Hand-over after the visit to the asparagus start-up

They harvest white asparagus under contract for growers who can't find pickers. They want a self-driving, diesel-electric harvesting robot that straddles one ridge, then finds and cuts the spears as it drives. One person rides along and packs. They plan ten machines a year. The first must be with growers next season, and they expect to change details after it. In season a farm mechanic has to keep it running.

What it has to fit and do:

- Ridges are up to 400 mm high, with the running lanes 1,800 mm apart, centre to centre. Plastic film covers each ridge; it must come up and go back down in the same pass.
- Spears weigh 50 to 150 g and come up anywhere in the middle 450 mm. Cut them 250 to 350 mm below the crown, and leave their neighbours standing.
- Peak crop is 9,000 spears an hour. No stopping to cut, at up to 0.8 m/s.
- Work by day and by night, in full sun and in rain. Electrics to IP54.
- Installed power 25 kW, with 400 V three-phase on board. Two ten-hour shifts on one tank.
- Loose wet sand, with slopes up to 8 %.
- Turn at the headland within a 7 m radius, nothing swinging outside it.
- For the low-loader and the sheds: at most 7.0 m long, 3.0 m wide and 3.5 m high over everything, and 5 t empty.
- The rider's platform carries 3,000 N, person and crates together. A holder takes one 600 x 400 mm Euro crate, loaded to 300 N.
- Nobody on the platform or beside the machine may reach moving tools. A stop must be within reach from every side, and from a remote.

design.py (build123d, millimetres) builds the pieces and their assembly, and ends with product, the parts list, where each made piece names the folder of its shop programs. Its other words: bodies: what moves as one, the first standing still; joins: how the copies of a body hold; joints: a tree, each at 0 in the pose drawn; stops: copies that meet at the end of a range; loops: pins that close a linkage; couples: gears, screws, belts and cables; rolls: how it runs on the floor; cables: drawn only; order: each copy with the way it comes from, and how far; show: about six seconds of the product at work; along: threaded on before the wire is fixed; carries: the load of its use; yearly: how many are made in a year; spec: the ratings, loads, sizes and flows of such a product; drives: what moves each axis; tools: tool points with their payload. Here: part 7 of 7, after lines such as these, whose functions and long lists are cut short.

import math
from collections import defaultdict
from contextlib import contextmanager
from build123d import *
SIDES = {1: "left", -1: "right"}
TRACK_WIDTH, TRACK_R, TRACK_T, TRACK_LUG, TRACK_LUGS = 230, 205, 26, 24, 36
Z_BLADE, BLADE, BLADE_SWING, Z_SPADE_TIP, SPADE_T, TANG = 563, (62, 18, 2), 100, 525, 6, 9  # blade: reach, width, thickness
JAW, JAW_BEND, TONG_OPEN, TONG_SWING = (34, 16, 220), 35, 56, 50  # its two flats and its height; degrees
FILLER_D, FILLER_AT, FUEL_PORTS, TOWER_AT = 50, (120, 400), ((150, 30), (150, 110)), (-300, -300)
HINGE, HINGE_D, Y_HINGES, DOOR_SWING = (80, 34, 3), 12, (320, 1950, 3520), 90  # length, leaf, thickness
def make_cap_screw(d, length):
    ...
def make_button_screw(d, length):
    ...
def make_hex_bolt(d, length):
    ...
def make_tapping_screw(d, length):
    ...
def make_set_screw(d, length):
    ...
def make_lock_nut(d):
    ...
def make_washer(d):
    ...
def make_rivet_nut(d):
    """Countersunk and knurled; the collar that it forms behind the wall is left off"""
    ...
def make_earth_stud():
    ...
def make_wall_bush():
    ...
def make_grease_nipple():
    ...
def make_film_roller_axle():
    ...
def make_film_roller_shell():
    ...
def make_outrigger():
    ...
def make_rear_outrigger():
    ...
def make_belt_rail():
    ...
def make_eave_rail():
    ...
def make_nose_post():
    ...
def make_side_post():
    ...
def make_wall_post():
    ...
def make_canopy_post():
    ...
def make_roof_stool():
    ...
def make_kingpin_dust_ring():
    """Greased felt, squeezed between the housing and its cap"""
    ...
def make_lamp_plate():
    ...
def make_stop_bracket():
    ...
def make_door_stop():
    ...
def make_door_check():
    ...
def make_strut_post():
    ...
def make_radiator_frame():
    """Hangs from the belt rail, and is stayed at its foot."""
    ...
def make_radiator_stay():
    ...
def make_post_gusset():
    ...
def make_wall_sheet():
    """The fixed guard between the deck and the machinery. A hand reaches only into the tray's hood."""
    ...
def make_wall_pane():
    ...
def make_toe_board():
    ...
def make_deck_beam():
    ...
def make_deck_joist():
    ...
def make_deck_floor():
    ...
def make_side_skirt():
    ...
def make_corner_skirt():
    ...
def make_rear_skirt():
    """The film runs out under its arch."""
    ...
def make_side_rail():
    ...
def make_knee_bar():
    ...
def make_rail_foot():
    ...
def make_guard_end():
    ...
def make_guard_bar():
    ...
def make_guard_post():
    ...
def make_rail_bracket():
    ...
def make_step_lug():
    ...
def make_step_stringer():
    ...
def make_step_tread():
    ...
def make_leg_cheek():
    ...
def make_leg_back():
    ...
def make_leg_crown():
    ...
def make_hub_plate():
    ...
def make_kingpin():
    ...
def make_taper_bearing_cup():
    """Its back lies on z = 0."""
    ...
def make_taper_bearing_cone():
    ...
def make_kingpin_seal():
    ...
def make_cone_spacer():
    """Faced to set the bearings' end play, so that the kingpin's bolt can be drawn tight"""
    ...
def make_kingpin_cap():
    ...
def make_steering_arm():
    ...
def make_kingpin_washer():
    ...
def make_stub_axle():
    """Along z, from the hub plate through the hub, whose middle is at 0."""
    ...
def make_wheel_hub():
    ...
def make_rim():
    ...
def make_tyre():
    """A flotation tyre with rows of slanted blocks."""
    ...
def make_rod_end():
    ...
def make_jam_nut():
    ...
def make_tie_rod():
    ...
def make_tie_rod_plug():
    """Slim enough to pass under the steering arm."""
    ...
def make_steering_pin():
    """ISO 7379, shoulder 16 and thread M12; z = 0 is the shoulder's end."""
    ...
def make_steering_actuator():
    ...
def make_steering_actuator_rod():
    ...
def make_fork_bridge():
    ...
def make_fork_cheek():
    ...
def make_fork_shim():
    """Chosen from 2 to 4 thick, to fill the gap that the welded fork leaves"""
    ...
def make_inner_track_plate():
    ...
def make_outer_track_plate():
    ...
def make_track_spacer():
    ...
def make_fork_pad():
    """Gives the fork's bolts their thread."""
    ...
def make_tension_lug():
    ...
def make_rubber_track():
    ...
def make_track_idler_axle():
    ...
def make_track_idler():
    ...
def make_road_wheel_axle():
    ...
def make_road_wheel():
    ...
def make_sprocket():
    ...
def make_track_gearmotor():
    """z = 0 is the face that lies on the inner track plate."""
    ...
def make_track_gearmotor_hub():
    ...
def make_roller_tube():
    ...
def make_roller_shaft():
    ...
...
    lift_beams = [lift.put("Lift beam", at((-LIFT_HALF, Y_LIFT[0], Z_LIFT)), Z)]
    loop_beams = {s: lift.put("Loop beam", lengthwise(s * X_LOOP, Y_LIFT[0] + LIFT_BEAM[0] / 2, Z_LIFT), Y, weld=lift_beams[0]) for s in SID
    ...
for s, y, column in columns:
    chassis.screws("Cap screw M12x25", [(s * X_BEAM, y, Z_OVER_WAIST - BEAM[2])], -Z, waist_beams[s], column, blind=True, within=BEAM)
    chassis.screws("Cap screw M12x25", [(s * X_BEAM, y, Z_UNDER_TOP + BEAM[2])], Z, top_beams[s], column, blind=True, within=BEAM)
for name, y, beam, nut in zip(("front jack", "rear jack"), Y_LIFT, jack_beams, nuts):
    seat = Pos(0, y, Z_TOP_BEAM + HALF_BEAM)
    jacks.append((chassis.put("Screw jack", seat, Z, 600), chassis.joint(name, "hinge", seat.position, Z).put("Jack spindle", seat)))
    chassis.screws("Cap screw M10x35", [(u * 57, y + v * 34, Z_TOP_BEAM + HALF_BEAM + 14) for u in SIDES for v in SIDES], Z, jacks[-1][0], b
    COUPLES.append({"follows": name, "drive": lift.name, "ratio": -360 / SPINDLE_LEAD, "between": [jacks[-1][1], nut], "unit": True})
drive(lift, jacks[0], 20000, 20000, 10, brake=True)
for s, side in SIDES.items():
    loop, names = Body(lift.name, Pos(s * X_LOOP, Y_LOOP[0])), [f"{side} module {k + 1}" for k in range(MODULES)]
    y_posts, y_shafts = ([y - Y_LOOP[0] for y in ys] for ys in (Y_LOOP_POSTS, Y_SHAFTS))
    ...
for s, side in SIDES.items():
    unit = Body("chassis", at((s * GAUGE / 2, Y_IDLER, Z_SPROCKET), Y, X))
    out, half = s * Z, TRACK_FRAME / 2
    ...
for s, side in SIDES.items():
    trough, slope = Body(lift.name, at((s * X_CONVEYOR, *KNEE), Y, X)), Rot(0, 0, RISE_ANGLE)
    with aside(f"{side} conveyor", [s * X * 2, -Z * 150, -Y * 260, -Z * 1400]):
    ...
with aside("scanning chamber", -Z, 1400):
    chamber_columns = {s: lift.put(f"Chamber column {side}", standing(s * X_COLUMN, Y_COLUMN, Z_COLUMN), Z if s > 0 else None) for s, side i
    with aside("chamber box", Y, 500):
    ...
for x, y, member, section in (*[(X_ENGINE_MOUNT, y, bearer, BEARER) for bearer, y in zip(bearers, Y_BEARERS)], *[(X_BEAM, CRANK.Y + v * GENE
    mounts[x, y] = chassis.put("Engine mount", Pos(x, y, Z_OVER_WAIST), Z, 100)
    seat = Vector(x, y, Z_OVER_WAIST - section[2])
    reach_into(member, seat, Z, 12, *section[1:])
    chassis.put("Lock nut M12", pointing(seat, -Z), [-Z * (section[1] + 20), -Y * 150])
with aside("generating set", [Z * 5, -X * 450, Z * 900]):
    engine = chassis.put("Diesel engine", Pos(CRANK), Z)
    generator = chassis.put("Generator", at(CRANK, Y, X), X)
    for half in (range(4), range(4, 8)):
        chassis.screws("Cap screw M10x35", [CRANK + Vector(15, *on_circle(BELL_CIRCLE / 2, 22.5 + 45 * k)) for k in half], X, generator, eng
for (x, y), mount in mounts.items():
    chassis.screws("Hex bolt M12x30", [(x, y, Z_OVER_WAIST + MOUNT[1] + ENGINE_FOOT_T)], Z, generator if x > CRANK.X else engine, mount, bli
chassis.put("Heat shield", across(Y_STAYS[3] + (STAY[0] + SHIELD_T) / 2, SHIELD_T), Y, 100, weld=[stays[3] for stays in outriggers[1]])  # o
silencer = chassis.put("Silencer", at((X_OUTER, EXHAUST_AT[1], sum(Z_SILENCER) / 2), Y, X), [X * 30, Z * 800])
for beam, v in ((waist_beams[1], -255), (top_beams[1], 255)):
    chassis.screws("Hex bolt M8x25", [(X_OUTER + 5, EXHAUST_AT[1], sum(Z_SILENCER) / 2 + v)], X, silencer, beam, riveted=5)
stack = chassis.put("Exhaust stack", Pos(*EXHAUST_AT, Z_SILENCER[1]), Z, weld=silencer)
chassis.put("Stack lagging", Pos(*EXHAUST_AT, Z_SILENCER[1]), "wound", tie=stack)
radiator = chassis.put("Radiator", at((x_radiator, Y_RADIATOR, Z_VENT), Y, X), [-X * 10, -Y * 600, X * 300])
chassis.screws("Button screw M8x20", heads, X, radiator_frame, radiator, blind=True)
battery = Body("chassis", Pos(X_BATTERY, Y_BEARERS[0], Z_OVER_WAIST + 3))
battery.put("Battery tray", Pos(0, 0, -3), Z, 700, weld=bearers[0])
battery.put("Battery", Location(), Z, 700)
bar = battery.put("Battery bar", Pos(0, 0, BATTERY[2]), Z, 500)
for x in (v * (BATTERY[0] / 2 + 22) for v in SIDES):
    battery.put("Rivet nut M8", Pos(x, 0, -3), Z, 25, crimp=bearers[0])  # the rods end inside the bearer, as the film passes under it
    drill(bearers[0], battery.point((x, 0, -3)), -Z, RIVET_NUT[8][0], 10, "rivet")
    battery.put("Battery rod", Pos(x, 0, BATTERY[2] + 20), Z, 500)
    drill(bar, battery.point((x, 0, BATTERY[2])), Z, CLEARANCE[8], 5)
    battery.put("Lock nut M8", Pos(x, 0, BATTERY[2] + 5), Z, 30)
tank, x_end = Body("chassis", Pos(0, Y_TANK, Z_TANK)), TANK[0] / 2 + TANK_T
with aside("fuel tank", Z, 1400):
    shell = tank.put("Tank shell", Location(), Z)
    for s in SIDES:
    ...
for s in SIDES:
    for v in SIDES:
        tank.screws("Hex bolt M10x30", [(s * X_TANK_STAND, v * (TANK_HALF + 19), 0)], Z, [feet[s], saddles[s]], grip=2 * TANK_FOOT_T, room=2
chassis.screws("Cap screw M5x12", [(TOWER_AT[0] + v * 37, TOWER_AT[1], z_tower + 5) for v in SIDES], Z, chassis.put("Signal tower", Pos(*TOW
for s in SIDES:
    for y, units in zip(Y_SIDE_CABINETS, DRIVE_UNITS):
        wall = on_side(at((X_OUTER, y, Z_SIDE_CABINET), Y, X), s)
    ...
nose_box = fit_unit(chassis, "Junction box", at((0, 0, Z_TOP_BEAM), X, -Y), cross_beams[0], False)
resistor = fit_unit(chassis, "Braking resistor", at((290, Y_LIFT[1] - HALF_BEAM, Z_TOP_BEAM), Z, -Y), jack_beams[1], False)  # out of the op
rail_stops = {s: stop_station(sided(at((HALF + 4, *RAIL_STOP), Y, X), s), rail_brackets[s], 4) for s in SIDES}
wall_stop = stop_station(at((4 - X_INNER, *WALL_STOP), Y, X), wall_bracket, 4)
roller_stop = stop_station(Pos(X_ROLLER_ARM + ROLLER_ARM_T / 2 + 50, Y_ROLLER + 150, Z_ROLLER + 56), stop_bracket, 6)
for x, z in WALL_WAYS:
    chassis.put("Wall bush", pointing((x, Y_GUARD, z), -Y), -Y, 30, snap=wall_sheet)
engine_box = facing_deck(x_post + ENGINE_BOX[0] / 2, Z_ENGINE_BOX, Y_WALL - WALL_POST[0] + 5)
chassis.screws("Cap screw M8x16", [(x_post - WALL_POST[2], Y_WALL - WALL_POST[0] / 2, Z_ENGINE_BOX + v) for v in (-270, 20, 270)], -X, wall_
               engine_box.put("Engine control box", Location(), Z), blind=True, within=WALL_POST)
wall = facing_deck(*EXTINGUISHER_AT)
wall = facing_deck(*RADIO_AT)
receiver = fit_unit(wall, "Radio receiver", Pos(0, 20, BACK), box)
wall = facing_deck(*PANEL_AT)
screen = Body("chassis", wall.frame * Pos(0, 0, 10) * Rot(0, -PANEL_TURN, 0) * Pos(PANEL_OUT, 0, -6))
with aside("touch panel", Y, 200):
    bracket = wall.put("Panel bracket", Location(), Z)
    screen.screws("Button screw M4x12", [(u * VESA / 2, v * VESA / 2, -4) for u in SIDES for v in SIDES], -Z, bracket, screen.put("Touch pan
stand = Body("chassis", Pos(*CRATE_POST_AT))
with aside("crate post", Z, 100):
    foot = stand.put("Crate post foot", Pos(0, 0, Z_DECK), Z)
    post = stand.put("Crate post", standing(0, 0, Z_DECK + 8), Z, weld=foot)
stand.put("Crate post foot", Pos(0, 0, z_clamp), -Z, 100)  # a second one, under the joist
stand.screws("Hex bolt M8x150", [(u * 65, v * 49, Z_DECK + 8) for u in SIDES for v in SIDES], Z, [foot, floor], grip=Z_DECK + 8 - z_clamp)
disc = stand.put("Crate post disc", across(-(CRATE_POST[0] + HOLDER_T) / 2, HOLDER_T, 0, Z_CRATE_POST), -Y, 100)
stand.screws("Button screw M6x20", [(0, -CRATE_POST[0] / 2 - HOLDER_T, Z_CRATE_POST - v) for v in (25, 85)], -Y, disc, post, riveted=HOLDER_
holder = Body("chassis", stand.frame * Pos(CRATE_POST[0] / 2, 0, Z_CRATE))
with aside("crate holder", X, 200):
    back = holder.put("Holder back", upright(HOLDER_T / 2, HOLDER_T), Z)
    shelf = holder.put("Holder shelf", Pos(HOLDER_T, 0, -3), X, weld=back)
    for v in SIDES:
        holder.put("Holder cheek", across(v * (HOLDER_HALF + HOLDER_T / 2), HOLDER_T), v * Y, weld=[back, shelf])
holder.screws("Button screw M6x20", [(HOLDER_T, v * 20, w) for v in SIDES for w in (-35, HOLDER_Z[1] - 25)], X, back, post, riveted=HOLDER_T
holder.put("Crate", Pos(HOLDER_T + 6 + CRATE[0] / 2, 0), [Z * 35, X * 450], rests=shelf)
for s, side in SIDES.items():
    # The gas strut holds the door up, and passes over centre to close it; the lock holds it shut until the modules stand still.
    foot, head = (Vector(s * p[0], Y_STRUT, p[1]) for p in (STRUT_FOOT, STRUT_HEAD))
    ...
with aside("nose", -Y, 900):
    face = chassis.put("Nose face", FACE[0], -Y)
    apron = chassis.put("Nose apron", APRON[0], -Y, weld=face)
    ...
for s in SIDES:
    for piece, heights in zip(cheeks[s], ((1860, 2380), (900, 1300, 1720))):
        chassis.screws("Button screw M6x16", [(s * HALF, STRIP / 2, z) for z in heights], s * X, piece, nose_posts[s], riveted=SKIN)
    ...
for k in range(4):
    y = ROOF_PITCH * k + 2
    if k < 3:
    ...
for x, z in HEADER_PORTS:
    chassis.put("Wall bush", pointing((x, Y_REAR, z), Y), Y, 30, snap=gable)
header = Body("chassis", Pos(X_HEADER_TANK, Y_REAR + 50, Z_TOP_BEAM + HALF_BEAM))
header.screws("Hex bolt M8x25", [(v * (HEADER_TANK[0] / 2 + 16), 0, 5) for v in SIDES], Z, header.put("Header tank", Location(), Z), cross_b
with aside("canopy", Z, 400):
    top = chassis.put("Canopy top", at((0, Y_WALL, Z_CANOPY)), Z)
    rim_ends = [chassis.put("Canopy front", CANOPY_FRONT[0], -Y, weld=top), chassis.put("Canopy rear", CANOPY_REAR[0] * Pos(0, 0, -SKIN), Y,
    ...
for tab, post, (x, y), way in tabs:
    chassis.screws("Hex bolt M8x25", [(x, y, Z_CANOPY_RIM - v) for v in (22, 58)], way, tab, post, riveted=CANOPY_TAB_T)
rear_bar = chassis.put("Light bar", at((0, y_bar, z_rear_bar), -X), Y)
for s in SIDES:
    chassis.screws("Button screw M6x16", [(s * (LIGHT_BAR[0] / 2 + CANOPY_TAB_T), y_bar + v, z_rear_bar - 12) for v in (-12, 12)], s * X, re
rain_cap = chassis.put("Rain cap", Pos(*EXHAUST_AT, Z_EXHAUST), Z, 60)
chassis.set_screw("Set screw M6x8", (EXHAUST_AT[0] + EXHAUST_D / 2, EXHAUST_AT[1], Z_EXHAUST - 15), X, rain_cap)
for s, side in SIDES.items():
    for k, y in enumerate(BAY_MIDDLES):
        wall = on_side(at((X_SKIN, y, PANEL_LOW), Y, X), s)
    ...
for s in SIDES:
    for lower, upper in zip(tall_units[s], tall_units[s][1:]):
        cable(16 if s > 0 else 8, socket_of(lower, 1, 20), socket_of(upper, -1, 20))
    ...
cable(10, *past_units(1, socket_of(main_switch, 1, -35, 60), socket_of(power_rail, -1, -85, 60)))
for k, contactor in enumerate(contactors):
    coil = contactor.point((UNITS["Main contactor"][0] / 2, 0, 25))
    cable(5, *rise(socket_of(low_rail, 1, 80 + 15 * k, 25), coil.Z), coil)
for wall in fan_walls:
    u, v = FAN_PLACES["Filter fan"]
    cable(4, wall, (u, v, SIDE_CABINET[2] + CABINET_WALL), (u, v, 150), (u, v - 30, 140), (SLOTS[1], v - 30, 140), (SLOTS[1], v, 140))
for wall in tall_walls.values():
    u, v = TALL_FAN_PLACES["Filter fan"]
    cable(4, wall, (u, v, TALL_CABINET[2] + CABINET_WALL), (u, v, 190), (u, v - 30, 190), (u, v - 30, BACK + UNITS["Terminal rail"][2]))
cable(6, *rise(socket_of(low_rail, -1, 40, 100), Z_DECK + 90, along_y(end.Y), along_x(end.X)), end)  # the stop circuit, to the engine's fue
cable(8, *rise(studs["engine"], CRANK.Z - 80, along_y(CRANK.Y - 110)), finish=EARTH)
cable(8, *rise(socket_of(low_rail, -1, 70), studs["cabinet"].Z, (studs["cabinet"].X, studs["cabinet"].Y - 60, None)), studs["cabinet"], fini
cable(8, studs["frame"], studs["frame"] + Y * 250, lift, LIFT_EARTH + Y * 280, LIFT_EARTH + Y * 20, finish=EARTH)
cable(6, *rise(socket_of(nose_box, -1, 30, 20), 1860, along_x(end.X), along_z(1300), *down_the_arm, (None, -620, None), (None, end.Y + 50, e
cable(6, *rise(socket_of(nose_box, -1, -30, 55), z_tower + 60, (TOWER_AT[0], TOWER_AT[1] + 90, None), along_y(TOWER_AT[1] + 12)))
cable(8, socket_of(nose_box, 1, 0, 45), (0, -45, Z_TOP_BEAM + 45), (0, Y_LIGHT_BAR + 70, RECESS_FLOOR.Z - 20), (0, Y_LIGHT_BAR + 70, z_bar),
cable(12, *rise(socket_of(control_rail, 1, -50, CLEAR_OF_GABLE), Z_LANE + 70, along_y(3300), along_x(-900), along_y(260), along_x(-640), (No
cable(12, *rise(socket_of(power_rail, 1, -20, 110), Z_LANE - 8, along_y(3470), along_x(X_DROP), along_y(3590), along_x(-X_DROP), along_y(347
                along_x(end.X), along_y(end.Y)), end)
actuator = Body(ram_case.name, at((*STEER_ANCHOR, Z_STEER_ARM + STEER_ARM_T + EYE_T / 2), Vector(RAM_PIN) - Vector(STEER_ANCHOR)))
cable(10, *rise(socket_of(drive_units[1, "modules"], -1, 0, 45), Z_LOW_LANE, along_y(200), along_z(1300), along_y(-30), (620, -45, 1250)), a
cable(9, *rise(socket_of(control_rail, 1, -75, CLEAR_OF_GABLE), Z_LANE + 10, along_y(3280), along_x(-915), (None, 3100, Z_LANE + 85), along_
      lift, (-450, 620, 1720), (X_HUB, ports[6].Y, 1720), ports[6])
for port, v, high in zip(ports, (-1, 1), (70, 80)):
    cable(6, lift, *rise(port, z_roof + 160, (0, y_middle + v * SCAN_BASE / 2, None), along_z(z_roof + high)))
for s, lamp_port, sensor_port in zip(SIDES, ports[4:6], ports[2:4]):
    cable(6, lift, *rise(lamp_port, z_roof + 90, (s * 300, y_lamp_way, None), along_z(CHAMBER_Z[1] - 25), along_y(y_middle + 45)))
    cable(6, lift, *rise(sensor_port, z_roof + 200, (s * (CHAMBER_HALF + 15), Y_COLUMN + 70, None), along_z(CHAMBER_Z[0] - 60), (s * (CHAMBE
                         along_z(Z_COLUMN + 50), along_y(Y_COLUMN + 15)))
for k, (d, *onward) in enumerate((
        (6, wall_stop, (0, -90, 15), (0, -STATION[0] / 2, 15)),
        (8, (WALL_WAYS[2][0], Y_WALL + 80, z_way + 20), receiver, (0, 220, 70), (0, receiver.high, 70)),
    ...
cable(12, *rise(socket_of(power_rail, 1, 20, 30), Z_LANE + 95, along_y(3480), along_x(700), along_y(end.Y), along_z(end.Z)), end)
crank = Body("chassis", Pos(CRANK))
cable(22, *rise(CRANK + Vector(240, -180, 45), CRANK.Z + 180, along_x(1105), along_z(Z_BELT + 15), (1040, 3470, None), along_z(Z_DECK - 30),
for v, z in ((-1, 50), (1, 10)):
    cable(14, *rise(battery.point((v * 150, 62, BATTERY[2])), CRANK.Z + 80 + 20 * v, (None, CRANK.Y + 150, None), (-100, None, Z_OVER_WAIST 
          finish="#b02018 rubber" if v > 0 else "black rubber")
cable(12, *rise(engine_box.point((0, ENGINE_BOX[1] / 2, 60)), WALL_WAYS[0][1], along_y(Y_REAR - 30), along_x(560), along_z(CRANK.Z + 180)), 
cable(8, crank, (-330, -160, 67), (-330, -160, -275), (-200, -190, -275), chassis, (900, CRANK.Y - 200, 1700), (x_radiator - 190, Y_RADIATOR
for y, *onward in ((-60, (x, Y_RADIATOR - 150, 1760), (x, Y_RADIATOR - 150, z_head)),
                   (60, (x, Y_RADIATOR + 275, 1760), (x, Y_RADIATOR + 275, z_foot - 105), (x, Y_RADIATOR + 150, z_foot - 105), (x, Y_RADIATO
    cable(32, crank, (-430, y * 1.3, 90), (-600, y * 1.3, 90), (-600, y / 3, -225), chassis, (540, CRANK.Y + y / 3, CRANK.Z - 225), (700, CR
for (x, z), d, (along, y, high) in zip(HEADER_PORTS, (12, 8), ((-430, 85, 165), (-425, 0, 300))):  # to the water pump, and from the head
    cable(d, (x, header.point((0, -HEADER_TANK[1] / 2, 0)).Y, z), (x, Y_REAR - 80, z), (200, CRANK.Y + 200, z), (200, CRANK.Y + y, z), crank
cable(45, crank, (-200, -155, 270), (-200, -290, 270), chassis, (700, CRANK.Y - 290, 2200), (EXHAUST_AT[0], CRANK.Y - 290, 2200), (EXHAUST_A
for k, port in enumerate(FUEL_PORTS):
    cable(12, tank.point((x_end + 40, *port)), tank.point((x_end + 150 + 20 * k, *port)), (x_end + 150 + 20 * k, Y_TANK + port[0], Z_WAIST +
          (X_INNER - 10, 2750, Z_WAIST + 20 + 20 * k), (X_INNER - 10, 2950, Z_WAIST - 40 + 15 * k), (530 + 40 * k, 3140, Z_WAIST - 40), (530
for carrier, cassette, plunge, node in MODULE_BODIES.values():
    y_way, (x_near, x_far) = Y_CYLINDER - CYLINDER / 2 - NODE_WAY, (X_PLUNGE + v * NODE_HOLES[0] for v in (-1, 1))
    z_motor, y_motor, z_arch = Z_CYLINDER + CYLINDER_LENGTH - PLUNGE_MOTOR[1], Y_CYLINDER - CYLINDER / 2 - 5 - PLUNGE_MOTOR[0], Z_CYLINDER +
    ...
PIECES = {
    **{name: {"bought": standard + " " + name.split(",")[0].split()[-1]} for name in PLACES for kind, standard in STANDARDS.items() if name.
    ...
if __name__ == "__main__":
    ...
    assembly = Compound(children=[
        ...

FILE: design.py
        *copies("Lamp plate", make_lamp_plate()),  # Lamp plate
        *copies("Stop bracket", make_stop_bracket()),  # Stop bracket
        *copies("Deck beam", make_deck_beam()),  # Deck beam
        *copies("Deck joist", make_deck_joist()),  # Deck joist
        *copies("Deck floor", make_deck_floor()),  # Deck floor
        *copies("Rear skirt", make_rear_skirt()),  # Rear skirt
        *copies("Wall sheet", make_wall_sheet()),  # Wall sheet
        *copies("Wall post", make_wall_post()),  # Wall post
        *copies("Tray hood", make_tray_hood()),  # Tray hood
        *copies("Hood back", make_hood_back()),  # Hood back
        *copies("Side skirt", make_side_skirt()),  # Side skirt
        *copies("Corner skirt", make_corner_skirt()),  # Corner skirt
        *copies("Step lug", make_step_lug()),  # Step lug
        *copies("Outrigger", make_outrigger()),  # Outrigger
        *copies("Belt rail", make_belt_rail()),  # Belt rail
        *copies("Eave rail", make_eave_rail()),  # Eave rail
        *copies("Nose post", make_nose_post()),  # Nose post
        *copies("Rear outrigger", make_rear_outrigger()),  # Rear outrigger
        *copies("Side post", make_side_post()),  # Side post
        *copies("Door stop", make_door_stop()),  # Door stop
        *copies("Strut post", make_strut_post()),  # Strut post
        *copies("Door check", make_door_check()),  # Door check
        *copies("Post gusset", make_post_gusset()),  # Post gusset
        *copies("Roof stool", make_roof_stool()),  # Roof stool
        *copies("Canopy post", make_canopy_post()),  # Canopy post
        *copies("Fork bridge", make_fork_bridge()),  # Fork bridge
        *copies("Fork cheek", make_fork_cheek()),  # Fork cheek
        *copies("Rail foot", make_rail_foot()),  # Rail foot
        *copies("Side rail", make_side_rail()),  # Side rail
        *copies("Knee bar", make_knee_bar()),  # Knee bar
        *copies("Rail bracket", make_rail_bracket()),  # Rail bracket
        *copies("Guard post", make_guard_post()),  # Guard post
        *copies("Guard end", make_guard_end()),  # Guard end
        *copies("Radiator frame", make_radiator_frame()),  # Radiator frame
        *copies("Radiator stay", make_radiator_stay()),  # Radiator stay
        *copies("Toe board", make_toe_board()),  # Toe board
        *copies("Guard bar", make_guard_bar()),  # Guard bar
        *copies("Earth stud", make_earth_stud()),  # Earth stud
        *copies("Step stringer", make_step_stringer()),  # Step stringer
        *copies("Step tread", make_step_tread()),  # Step tread
        *copies("Hex bolt M10x16, thread lock", make_hex_bolt(10, 16)),  # Hex bolt M10x16, thread lock
        *copies("Cross side", make_cross_side()),  # Cross side
        *copies("Cross bed", make_cross_bed()),  # Cross bed
        *copies("Cross lid", make_cross_lid()),  # Cross lid
        *copies("Cross pad", make_cross_pad()),  # Cross pad
        *copies("Cross motor stator", make_cross_motor_stator()),  # Cross motor stator
        *copies("Cross motor shell", make_cross_motor_shell()),  # Cross motor shell
        *copies("Washer M8", make_washer(8)),  # Washer M8
        *copies("Button screw M8x16, thread lock", make_button_screw(8, 16)),  # Button screw M8x16, thread lock
        *copies("Cross idler axle", make_cross_idler_axle()),  # Cross idler axle
        *copies("Cross idler shell", make_cross_idler_shell()),  # Cross idler shell
        *copies("Cross belt", make_cross_belt()),  # Cross belt
        *copies("Cap screw M8x16, thread lock", make_cap_screw(8, 16)),  # Cap screw M8x16, thread lock
        *copies("Spear tray", make_spear_tray()),  # Spear tray
        *copies("Tray mat", make_tray_mat()),  # Tray mat
        *copies("Button screw M6x12", make_button_screw(6, 12)),  # Button screw M6x12
        *copies("Lock nut M6", make_lock_nut(6)),  # Lock nut M6
        *copies("Wall pane", make_wall_pane()),  # Wall pane
        *copies("Button screw M6x16", make_button_screw(6, 16)),  # Button screw M6x16
        *copies("Taper bearing cup", make_taper_bearing_cup()),  # Taper bearing cup
        *copies("Leg crown", make_leg_crown()),  # Leg crown
        *copies("Leg cheek", make_leg_cheek()),  # Leg cheek
        *copies("Leg back", make_leg_back()),  # Leg back
        *copies("Hub plate", make_hub_plate()),  # Hub plate
        *copies("Kingpin", make_kingpin()),  # Kingpin
        *copies("Kingpin seal", make_kingpin_seal()),  # Kingpin seal
        *copies("Taper bearing cone", make_taper_bearing_cone()),  # Taper bearing cone
        *copies("Cone spacer", make_cone_spacer()),  # Cone spacer
        *copies("Kingpin dust ring", make_kingpin_dust_ring()),  # Kingpin dust ring
        *copies("Grease nipple", make_grease_nipple()),  # Grease nipple
        *copies("Kingpin cap", make_kingpin_cap()),  # Kingpin cap
        *copies("Steering arm", make_steering_arm()),  # Steering arm
        *copies("Kingpin washer", make_kingpin_washer()),  # Kingpin washer
        *copies("Hex bolt M16x40, thread lock", make_hex_bolt(16, 40)),  # Hex bolt M16x40, thread lock
        *copies("Stub axle", make_stub_axle()),  # Stub axle
        *copies("Wheel hub", make_wheel_hub()),  # Wheel hub
        *copies("Cap screw M16x40, thread lock", make_cap_screw(16, 40)),  # Cap screw M16x40, thread lock
        *copies("Rim", make_rim()),  # Rim
        *copies("Tyre", make_tyre()),  # Tyre
        *copies("Hex bolt M16x30, thread lock", make_hex_bolt(16, 30)),  # Hex bolt M16x30, thread lock
        *copies("Tie rod", make_tie_rod()),  # Tie rod
        *copies("Tie rod plug", make_tie_rod_plug()),  # Tie rod plug
        *copies("Rod end", make_rod_end()),  # Rod end
        *copies("Jam nut", make_jam_nut()),  # Jam nut
        *copies("Steering pin", make_steering_pin()),  # Steering pin
        *copies("Washer M12", make_washer(12)),  # Washer M12
        *copies("Lock nut M12", make_lock_nut(12)),  # Lock nut M12
        *copies("Steering actuator", make_steering_actuator()),  # Steering actuator
        *copies("Steering actuator rod", make_steering_actuator_rod()),  # Steering actuator rod
        *copies("Film glide", make_film_glide()),  # Film glide
        *copies("Button screw M8x20, thread lock", make_button_screw(8, 20)),  # Button screw M8x20, thread lock
        *copies("Roller tube", make_roller_tube()),  # Roller tube
        *copies("Roller disc", make_roller_disc()),  # Roller disc
        *copies("Roller shaft", make_roller_shaft()),  # Roller shaft
        *copies("Bearing unit housing", make_bearing_unit_housing()),  # Bearing unit housing
        *copies("Bearing unit insert", make_bearing_unit_insert()),  # Bearing unit insert
        *copies("Set screw M6x8, thread lock", make_set_screw(6, 8)),  # Set screw M6x8, thread lock
        *copies("Hex bolt M12x30, thread lock", make_hex_bolt(12, 30)),  # Hex bolt M12x30, thread lock
        *copies("Film roller axle", make_film_roller_axle()),  # Film roller axle
        *copies("Film roller shell", make_film_roller_shell()),  # Film roller shell
        *copies("Cap screw M10x20, thread lock", make_cap_screw(10, 20)),  # Cap screw M10x20, thread lock
        *copies("Cap screw M10x35, thread lock", make_cap_screw(10, 35)),  # Cap screw M10x35, thread lock
        *copies("Lift beam", make_lift_beam()),  # Lift beam
        *copies("Loop beam", make_loop_beam()),  # Loop beam
        *copies("Guide ear", make_guide_ear()),  # Guide ear
        *copies("Guide bush", make_guide_bush()),  # Guide bush
        *copies("Guide column", make_guide_column()),  # Guide column
        *copies("Jack nut", make_jack_nut()),  # Jack nut
        *copies("Rivet nut M8", make_rivet_nut(8)),  # Rivet nut M8
        *copies("Cap screw M8x30, thread lock", make_cap_screw(8, 30)),  # Cap screw M8x30, thread lock
        *copies("Cap screw M12x25, thread lock", make_cap_screw(12, 25)),  # Cap screw M12x25, thread lock
        *copies("Screw jack", make_screw_jack()),  # Screw jack
        *copies("Jack spindle", make_jack_spindle()),  # Jack spindle
        *copies("Rivet nut M10", make_rivet_nut(10)),  # Rivet nut M10
        *copies("Loop base", make_loop_base()),  # Loop base
        *copies("Conveyor hanger", make_conveyor_hanger()),  # Conveyor hanger
        *copies("Band post", make_band_post()),  # Band post
        *copies("Idler axle", make_idler_axle()),  # Idler axle
        *copies("Belt idler", make_belt_idler()),  # Belt idler
        *copies("Cap screw M10x30, thread lock", make_cap_screw(10, 30)),  # Cap screw M10x30, thread lock
        *copies("Drive shaft", make_drive_shaft()),  # Drive shaft
        *copies("Keeper rod", make_keeper_rod()),  # Keeper rod
        *copies("Belt keeper", make_belt_keeper()),  # Belt keeper
        *copies("Drive pulley", make_drive_pulley()),  # Drive pulley
        *copies("Set screw M8x12, thread lock", make_set_screw(8, 12)),  # Set screw M8x12, thread lock
        *copies("Module belt", make_module_belt()),  # Module belt
        *copies("Button screw M5x16, thread lock", make_button_screw(5, 16)),  # Button screw M5x16, thread lock
        *copies("Loop rail", make_loop_rail()),  # Loop rail
        *copies("Shaft bearing outer ring", make_shaft_bearing_outer_ring()),  # Shaft bearing outer ring
        *copies("Shaft bearing inner ring", make_shaft_bearing_inner_ring()),  # Shaft bearing inner ring
        *copies("Rail post", make_rail_post()),  # Rail post
        *copies("Conductor rail", make_conductor_rail()),  # Conductor rail
        *copies("Rivet nut M5", make_rivet_nut(5)),  # Rivet nut M5
        *copies("Button screw M5x25, thread lock", make_button_screw(5, 25)),  # Button screw M5x25, thread lock
        *copies("Loop top", make_loop_top()),  # Loop top
        *copies("Hanging post", make_hanging_post()),  # Hanging post
        *copies("Post cap", make_post_cap()),  # Post cap
        *copies("Feed bush", make_feed_bush()),  # Feed bush
        *copies("Shaft key", make_shaft_key()),  # Shaft key
        *copies("Loop servo", make_loop_servo()),  # Loop servo
        *copies("Loop servo hub", make_loop_servo_hub()),  # Loop servo hub
        *copies("Cap screw M8x20, thread lock", make_cap_screw(8, 20)),  # Cap screw M8x20, thread lock
        *copies("Belt dog", make_belt_dog()),  # Belt dog
        *copies("Roller shelf", make_roller_shelf()),  # Roller shelf
        *copies("Track roller", make_track_roller()),  # Track roller
        *copies("Spine", make_spine()),  # Spine
        *copies("Arm plate", make_arm_plate()),  # Arm plate
        *copies("Arm end", make_arm_end()),  # Arm end
        *copies("Collector", make_collector()),  # Collector
        *copies("Button screw M5x12, thread lock", make_button_screw(5, 12)),  # Button screw M5x12, thread lock
        *copies("Shift motor", make_shift_motor()),  # Shift motor
        *copies("Shift screw", make_shift_screw()),  # Shift screw
        *copies("Button screw M5x20, thread lock", make_button_screw(5, 20)),  # Button screw M5x20, thread lock
        *copies("Slide shoe", make_slide_shoe()),  # Slide shoe
        *copies("Slide top", make_slide_top()),  # Slide top
        *copies("Cap screw M5x30, thread lock", make_cap_screw(5, 30)),  # Cap screw M5x30, thread lock
        *copies("Cap screw M5x45, thread lock", make_cap_screw(5, 45)),  # Cap screw M5x45, thread lock
        *copies("Plunge cylinder", make_plunge_cylinder()),  # Plunge cylinder
        *copies("Plunge rod", make_plunge_rod()),  # Plunge rod
        *copies("Cap screw M6x25, thread lock", make_cap_screw(6, 25)),  # Cap screw M6x25, thread lock
        *copies("Node box", make_node_box()),  # Node box
        *copies("Node board", make_node_board()),  # Node board
        *copies("Cap screw M3x16", make_cap_screw(3, 16)),  # Cap screw M3x16
        *copies("Cable gland", make_cable_gland()),  # Cable gland
        *copies("Node gasket", make_node_gasket()),  # Node gasket
        *copies("Node lid", make_node_lid()),  # Node lid
        *copies("Tapping screw 4.2x13", make_tapping_screw(4.2, 13)),  # Tapping screw 4.2x13
        *copies("Tool head", make_tool_head()),  # Tool head
        *copies("Tool servo", make_tool_servo()),  # Tool servo
        *copies("Tool servo socket", make_tool_servo_socket()),  # Tool servo socket
        *copies("Cap screw M3x20", make_cap_screw(3, 20)),  # Cap screw M3x20
        *copies("Spade", make_spade()),  # Spade
        *copies("Spade rib", make_spade_rib()),  # Spade rib
        *copies("Spade foot", make_spade_foot()),  # Spade foot
        *copies("Shaft steady", make_shaft_steady()),  # Shaft steady
        *copies("Steady bush", make_steady_bush()),  # Steady bush
        *copies("Cap screw M8x25, thread lock", make_cap_screw(8, 25)),  # Cap screw M8x25, thread lock
        *copies("Knife shaft", make_knife_shaft()),  # Knife shaft
        *copies("Detent pin", make_detent_pin()),  # Detent pin
        *copies("Blade", make_blade()),  # Blade
        *copies("Blade washer", make_blade_washer()),  # Blade washer
        *copies("Button screw M6x16, thread lock", make_button_screw(6, 16)),  # Button screw M6x16, thread lock
        *copies("Tong shaft", make_tong_shaft()),  # Tong shaft
        *copies("Tong jaw", make_tong_jaw()),  # Tong jaw
        *copies("Button screw M6x12, thread lock", make_button_screw(6, 12)),  # Button screw M6x12, thread lock
        *copies("Tie plate", make_tie_plate()),  # Tie plate
        *copies("Loop tie rod", make_loop_tie_rod()),  # Loop tie rod
        *copies("Lock nut M16", make_lock_nut(16)),  # Lock nut M16
        *copies("Inner track plate", make_inner_track_plate()),  # Inner track plate
        *copies("Track spacer", make_track_spacer()),  # Track spacer
        *copies("Outer track plate", make_outer_track_plate()),  # Outer track plate
        *copies("Tension lug", make_tension_lug()),  # Tension lug
        *copies("Fork pad", make_fork_pad()),  # Fork pad
        *copies("Hex bolt M16x80, thread lock", make_hex_bolt(16, 80)),  # Hex bolt M16x80, thread lock
        *copies("Track idler axle", make_track_idler_axle()),  # Track idler axle
        *copies("Track idler", make_track_idler()),  # Track idler
        *copies("Road wheel axle", make_road_wheel_axle()),  # Road wheel axle
        *copies("Road wheel", make_road_wheel()),  # Road wheel
        *copies("Track gearmotor", make_track_gearmotor()),  # Track gearmotor
        *copies("Track gearmotor hub", make_track_gearmotor_hub()),  # Track gearmotor hub
        *copies("Cap screw M12x40, thread lock", make_cap_screw(12, 40)),  # Cap screw M12x40, thread lock
        *copies("Sprocket", make_sprocket()),  # Sprocket
        *copies("Hex bolt M12x45, thread lock", make_hex_bolt(12, 45)),  # Hex bolt M12x45, thread lock
        *copies("Rubber track", make_rubber_track()),  # Rubber track
        *copies("Fork shim", make_fork_shim()),  # Fork shim
        *copies("Hex bolt M16x50, thread lock", make_hex_bolt(16, 50)),  # Hex bolt M16x50, thread lock
        *copies("Trough side", make_trough_side()),  # Trough side
        *copies("Elevator side", make_elevator_side()),  # Elevator side
        *copies("Trough bed", make_trough_bed()),  # Trough bed
        *copies("Elevator bed", make_elevator_bed()),  # Elevator bed
        *copies("Elevator cover", make_elevator_cover()),  # Elevator cover
        *copies("Elevator lip", make_elevator_lip()),  # Elevator lip
        *copies("Trough funnel", make_trough_funnel()),  # Trough funnel
        *copies("Drum motor stator", make_drum_motor_stator()),  # Drum motor stator
        *copies("Drum motor shell", make_drum_motor_shell()),  # Drum motor shell
        *copies("Idler drum axle", make_idler_drum_axle()),  # Idler drum axle
        *copies("Idler drum shell", make_idler_drum_shell()),  # Idler drum shell
        *copies("Conveyor belt", make_conveyor_belt()),  # Conveyor belt
        *copies("Hold down wheel", make_hold_down_wheel()),  # Hold down wheel
        *copies("Hold down screw", make_hold_down_screw()),  # Hold down screw
        *copies("Lock nut M8", make_lock_nut(8)),  # Lock nut M8
        *copies("Button screw M8x25", make_button_screw(8, 25)),  # Button screw M8x25
        *copies("Chamber column left", make_chamber_column_left()),  # Chamber column left
        *copies("Chamber column right", make_chamber_column_right()),  # Chamber column right
        *copies("Chamber shell", make_chamber_shell()),  # Chamber shell
        *copies("Chamber back", make_chamber_back()),  # Chamber back
        *copies("Chamber roof", make_chamber_roof()),  # Chamber roof
        *copies("Rivet nut M6", make_rivet_nut(6)),  # Rivet nut M6
        *copies("Camera", make_camera()),  # Camera
        *copies("Button screw M4x12", make_button_screw(4, 12)),  # Button screw M4x12
        *copies("Line laser", make_line_laser()),  # Line laser
        *copies("Sensor hub", make_sensor_hub()),  # Sensor hub
        *copies("Chamber skirt", make_chamber_skirt()),  # Chamber skirt
        *copies("Skirt strip", make_skirt_strip()),  # Skirt strip
        *copies("Button screw M6x20", make_button_screw(6, 20)),  # Button screw M6x20
        *copies("Cable bush", make_cable_bush()),  # Cable bush
        *copies("Work lamp", make_work_lamp()),  # Work lamp
        *copies("Ridge sensor", make_ridge_sensor()),  # Ridge sensor
        *copies("Cap screw M10x25, thread lock", make_cap_screw(10, 25)),  # Cap screw M10x25, thread lock
        *copies("Engine mount", make_engine_mount()),  # Engine mount
        *copies("Diesel engine", make_diesel_engine()),  # Diesel engine
        *copies("Generator", make_generator()),  # Generator
        *copies("Heat shield", make_heat_shield()),  # Heat shield
        *copies("Silencer", make_silencer()),  # Silencer
        *copies("Hex bolt M8x25, thread lock", make_hex_bolt(8, 25)),  # Hex bolt M8x25, thread lock
        *copies("Exhaust stack", make_exhaust_stack()),  # Exhaust stack
        *copies("Stack lagging", make_stack_lagging()),  # Stack lagging
        *copies("Radiator", make_radiator()),  # Radiator
        *copies("Battery tray", make_battery_tray()),  # Battery tray
        *copies("Battery", make_battery()),  # Battery
        *copies("Battery bar", make_battery_bar()),  # Battery bar
        *copies("Battery rod", make_battery_rod()),  # Battery rod
        *copies("Tank shell", make_tank_shell()),  # Tank shell

        *copies("Tank baffle", make_tank_baffle()),  # Tank baffle
        *copies("Tank port end", make_tank_port_end()),  # Tank port end
        *copies("Tank end", make_tank_end()),  # Tank end
        *copies("Tank foot", make_tank_foot()),  # Tank foot
        *copies("Tower pad", make_tower_pad()),  # Tower pad
        *copies("Filler pipe", make_filler_pipe()),  # Filler pipe
        *copies("Filler cap", make_filler_cap()),  # Filler cap
        *copies("Fuel union", make_fuel_union()),  # Fuel union
        *copies("Hex bolt M10x30", make_hex_bolt(10, 30)),  # Hex bolt M10x30
        *copies("Lock nut M10", make_lock_nut(10)),  # Lock nut M10
        *copies("Signal tower", make_signal_tower()),  # Signal tower
        *copies("Cap screw M5x12, thread lock", make_cap_screw(5, 12)),  # Cap screw M5x12, thread lock
        *copies("Side cabinet", make_side_cabinet()),  # Side cabinet
        *copies("Button screw M8x30, thread lock", make_button_screw(8, 30)),  # Button screw M8x30, thread lock
        *copies("Small inverter", make_small_inverter()),  # Small inverter
        *copies("Cap screw M5x10, thread lock", make_cap_screw(5, 10)),  # Cap screw M5x10, thread lock
        *copies("Servo inverter", make_servo_inverter()),  # Servo inverter
        *copies("Side cabinet door", make_side_cabinet_door()),  # Side cabinet door
        *copies("Filter fan", make_filter_fan()),  # Filter fan
        *copies("Outlet filter", make_outlet_filter()),  # Outlet filter
        *copies("Module supply", make_module_supply()),  # Module supply
        *copies("Track inverter", make_track_inverter()),  # Track inverter
        *copies("Power cabinet", make_power_cabinet()),  # Power cabinet
        *copies("Terminal rail", make_terminal_rail()),  # Terminal rail
        *copies("Main switch", make_main_switch()),  # Main switch
        *copies("Main contactor", make_main_contactor()),  # Main contactor
        *copies("Supply module", make_supply_module()),  # Supply module
        *copies("Power cabinet door", make_power_cabinet_door()),  # Power cabinet door
        *copies("Main switch handle", make_main_switch_handle()),  # Main switch handle
        *copies("Button screw M4x10", make_button_screw(4, 10)),  # Button screw M4x10
        *copies("Control cabinet", make_control_cabinet()),  # Control cabinet
        *copies("Control supply", make_control_supply()),  # Control supply
        *copies("Vision computer", make_vision_computer()),  # Vision computer
        *copies("Controller", make_controller()),  # Controller
        *copies("Safety relay", make_safety_relay()),  # Safety relay
        *copies("Control cabinet door", make_control_cabinet_door()),  # Control cabinet door
        *copies("Junction box", make_junction_box()),  # Junction box
        *copies("Braking resistor", make_braking_resistor()),  # Braking resistor
        *copies("Stop station", make_stop_station()),  # Stop station
        *copies("Stop station mushroom", make_stop_station_mushroom()),  # Stop station mushroom
        *copies("Wall bush", make_wall_bush()),  # Wall bush
        *copies("Engine control box", make_engine_control_box()),  # Engine control box
        *copies("Extinguisher box", make_extinguisher_box()),  # Extinguisher box
        *copies("Radio cabinet", make_radio_cabinet()),  # Radio cabinet
        *copies("Radio receiver", make_radio_receiver()),  # Radio receiver
        *copies("Radio cabinet door", make_radio_cabinet_door()),  # Radio cabinet door
        *copies("Radio cabinet pane", make_radio_cabinet_pane()),  # Radio cabinet pane
        *copies("Panel bracket", make_panel_bracket()),  # Panel bracket
        *copies("Touch panel", make_touch_panel()),  # Touch panel
        *copies("Crate post foot", make_crate_post_foot()),  # Crate post foot
        *copies("Crate post", make_crate_post()),  # Crate post
        *copies("Hex bolt M8x150", make_hex_bolt(8, 150)),  # Hex bolt M8x150
        *copies("Crate post disc", make_crate_post_disc()),  # Crate post disc
        *copies("Button screw M6x20, thread lock", make_button_screw(6, 20)),  # Button screw M6x20, thread lock
        *copies("Holder back", make_holder_back()),  # Holder back
        *copies("Holder shelf", make_holder_shelf()),  # Holder shelf
        *copies("Holder cheek", make_holder_cheek()),  # Holder cheek
        *copies("Crate", make_crate()),  # Crate
        *copies("Gas strut tube", make_gas_strut_tube()),  # Gas strut tube
        *copies("Gas strut rod", make_gas_strut_rod()),  # Gas strut rod
        *copies("Strut screw", make_strut_screw()),  # Strut screw
        *copies("Door lock", make_door_lock()),  # Door lock
        *copies("Cap screw M5x20, thread lock", make_cap_screw(5, 20)),  # Cap screw M5x20, thread lock
        *copies("Door top rail", make_door_top_rail()),  # Door top rail
        *copies("Door stile", make_door_stile()),  # Door stile
        *copies("Door rib", make_door_rib()),  # Door rib
        *copies("Door low rail", make_door_low_rail()),  # Door low rail
        *copies("Strut lug", make_strut_lug()),  # Strut lug
        *copies("Door check arm", make_door_check_arm()),  # Door check arm
        *copies("Strut boss", make_strut_boss()),  # Strut boss
        *copies("Front skin left", make_front_skin_left()),  # Front skin left
        *copies("Middle skin", make_middle_skin()),  # Middle skin
        *copies("Arch skin left", make_arch_skin_left()),  # Arch skin left
        *copies("Rear skin left", make_rear_skin_left()),  # Rear skin left
        *copies("Door lock plate", make_door_lock_plate()),  # Door lock plate
        *copies("Button screw M5x8, thread lock", make_button_screw(5, 8)),  # Button screw M5x8, thread lock
        *copies("Vent mesh", make_vent_mesh()),  # Vent mesh
        *copies("Vent frame", make_vent_frame()),  # Vent frame
        *copies("Lock nut M4", make_lock_nut(4)),  # Lock nut M4
        *copies("Hinge door leaf", make_hinge_door_leaf()),  # Hinge door leaf
        *copies("Hinge frame leaf", make_hinge_frame_leaf()),  # Hinge frame leaf
        *copies("Front skin right", make_front_skin_right()),  # Front skin right
        *copies("Arch skin right", make_arch_skin_right()),  # Arch skin right
        *copies("Rear skin right", make_rear_skin_right()),  # Rear skin right
        *copies("Nose face", make_nose_face()),  # Nose face
        *copies("Nose apron", make_nose_apron()),  # Nose apron
        *copies("Brow", make_brow()),  # Brow
        *copies("Chin", make_chin()),  # Chin
        *copies("Recess floor", make_recess_floor()),  # Recess floor
        *copies("Recess end", make_recess_end()),  # Recess end
        *copies("Upper cheek left", make_upper_cheek_left()),  # Upper cheek left
        *copies("Lower cheek left", make_lower_cheek_left()),  # Lower cheek left
        *copies("Temple", make_temple()),  # Temple
        *copies("Upper cheek right", make_upper_cheek_right()),  # Upper cheek right
        *copies("Lower cheek right", make_lower_cheek_right()),  # Lower cheek right
        *copies("Nose rib", make_nose_rib()),  # Nose rib
        *copies("Window seal", make_window_seal()),  # Window seal
        *copies("Window", make_window()),  # Window
        *copies("Window trim", make_window_trim()),  # Window trim
        *copies("Grille", make_grille()),  # Grille
        *copies("Light bar", make_light_bar()),  # Light bar
        *copies("Bucket flange", make_bucket_flange()),  # Bucket flange
        *copies("Lamp bucket", make_lamp_bucket()),  # Lamp bucket
        *copies("Bucket floor", make_bucket_floor()),  # Bucket floor
        *copies("Headlamp", make_headlamp()),  # Headlamp
        *copies("Nose stop button", make_nose_stop_button()),  # Nose stop button
        *copies("Nose stop mushroom", make_nose_stop_mushroom()),  # Nose stop mushroom
        *copies("Stop button nut", make_stop_button_nut()),  # Stop button nut
        *copies("Cap screw M6x16, thread lock", make_cap_screw(6, 16)),  # Cap screw M6x16, thread lock
        *copies("Marker lamp", make_marker_lamp()),  # Marker lamp
        *copies("Roof sheet", make_roof_sheet()),  # Roof sheet
        *copies("Engine roof", make_engine_roof()),  # Engine roof
        *copies("Gable", make_gable()),  # Gable
        *copies("Header tank", make_header_tank()),  # Header tank
        *copies("Canopy top", make_canopy_top()),  # Canopy top
        *copies("Canopy front", make_canopy_front()),  # Canopy front
        *copies("Canopy rear", make_canopy_rear()),  # Canopy rear
        *copies("Canopy front corner", make_canopy_front_corner()),  # Canopy front corner
        *copies("Canopy side", make_canopy_side()),  # Canopy side
        *copies("Canopy rear corner", make_canopy_rear_corner()),  # Canopy rear corner
        *copies("Canopy front tab", make_canopy_front_tab()),  # Canopy front tab
        *copies("Canopy tab", make_canopy_tab()),  # Canopy tab
        *copies("Canopy rear tab", make_canopy_rear_tab()),  # Canopy rear tab
        *copies("Canopy brace", make_canopy_brace()),  # Canopy brace
        *copies("Rain cap", make_rain_cap()),  # Rain cap
        *copies("Upper panel", make_upper_panel()),  # Upper panel
        *copies("Panel handle", make_panel_handle()),  # Panel handle
    ])

WORKING = [f"{side} module 1" for side in SIDES.values()]
RUNNING = [f"{side} module {k}" for side in SIDES.values() for k in (1, 2)]


def stroke(metres, seconds, **tools):
    driven, track_angle = 1000 * metres, math.degrees(1000 * metres / TRACK_R)
    moves = {"roll": driven, **{name: driven for name in RUNNING}, **{f"{side} track": track_angle for side in SIDES.values()},
             **{name: 3000 * metres for side in SIDES.values() for name in (f"{side} conveyor", f"{side} cross conveyor")},
             **{f"{name} {tool}": value for name in WORKING for tool, value in tools.items()}}
    return {"move": moves, "seconds": seconds}


product = {
    "name": "Autonomous asparagus harvesting robot",
    "yearly": 10,
    "pieces": PIECES,
    "bodies": BODIES,
    "joins": JOINS,
    "joints": JOINTS,
    "stops": STOPS,
    "loops": LOOPS,
    "couples": COUPLES,
    "drives": DRIVES,
    "tools": TOOLS,
    "rolls": {"along": [0, -1, 0], "wheels": WHEELS},
    # 400 V three-phase, 40 A, from the generator (22 mm): main switch with its fuses, two contactors in series, supply module (16 mm).
    #   The control supply is tapped ahead of the contactors (10 and 12 mm), through its own breaker. The star point, the chassis, the engine and the harvesting frame are bonded (8 mm).
    # 560 V DC bus, 45 A, from the supply module (18 mm feed and 14 mm links to each side cabinet; braking resistor on its chopper):
    #   2 track inverters, 16 A, to the track motors with their brakes and encoders (16 mm hybrid cable);
    #   4 three-axis servo inverters, 4 A an axis, to the 12 loop servos with their brakes and encoders (11 mm hybrid cable);
    #   6 small inverters, 2.4 A, to the 2 jacks with encoders and end switches (9 mm) and the 4 drum motors (8 mm).
    # 48 V, 80 A a side, from the converters on that bus: conductor rail (14 mm) and collectors, 40 A. From a collector's 25 A fuse to the plunge servo (9 mm, 4 mm2; 13 A rated, 25 A peak);
    #   from its 10 A fuse to the node board (7 mm), and from there to the plunge's logic and brake (1 A), the shift servo (3.7 A) and the two tool servos (3 A; 5 mm each).
    #   Each has its own drive on the bus, and two modules a side plunge at once. The left converter feeds the steering too (10 mm).
    # 24 V, 40 A, from the control supply: PLC, vision computer, safety relay, touch panel, radio receiver, door locks, cabinet fans and rear light bar; through the junction box the nose's lamps,
    #   signal tower and stop buttons; through the sensor hub the camera, laser, chamber lamps and ridge sensors.
    # Ten stop buttons, the two door locks and the remote open both channels of the safety relay. The drives brake to a stand under power (stop category 1); 0.5 s later the relay
    #   drops the contactors (5 mm) and removes torque, and the spring brakes of tracks, steering, loops and plunges fall. The stop buttons shut the engine's fuel valve too (6 mm).
    # 12 V, 95 Ah, from the battery and alternator: starter (14 mm), engine control box (12 mm) and radiator fan (8 mm).
    "cables": CABLES,
    "order": ORDER[0],
    "carries": [{"on": [floor], "newtons": 3000}, {"on": [shelf], "newtons": 300}],
    "spec": {"size": [2360, 6000, 3000], "grams": 4500000, "volts": 400, "watts": 25000, "ip": 54, "use": "vehicle, outdoor",
             "flows": [{"of": "diesel", "bar": 0, "bore": 6, "in": numbers(tank.point((filler * Pos(FILLER_PATH[-1])).position)), "out": numbers(tank.point((x_end + 35, *FUEL_PORTS[0])))}]},
    "show": [{"move": {"left door": DOOR_SWING, "steering": 60, "frame height": -60}, "seconds": 1.2},
             {"move": {"steering": 0, "frame height": -110}, "seconds": 0.6},
             stroke(0.1, 0.7, shift=150),
             stroke(0.2, 0.7, plunge=400),
             stroke(0.27, 0.5, knife=BLADE_SWING, tong=TONG_SWING),
             stroke(0.37, 0.7, plunge=0, knife=0),
             stroke(0.47, 0.6, shift=0),
             {"move": {**{f"{side} module 6": 50 for side in SIDES.values()}, **{f"{name} tong": 0 for name in WORKING}, "left door": 0, "frame height": 0}, "seconds": 1.2}],
}
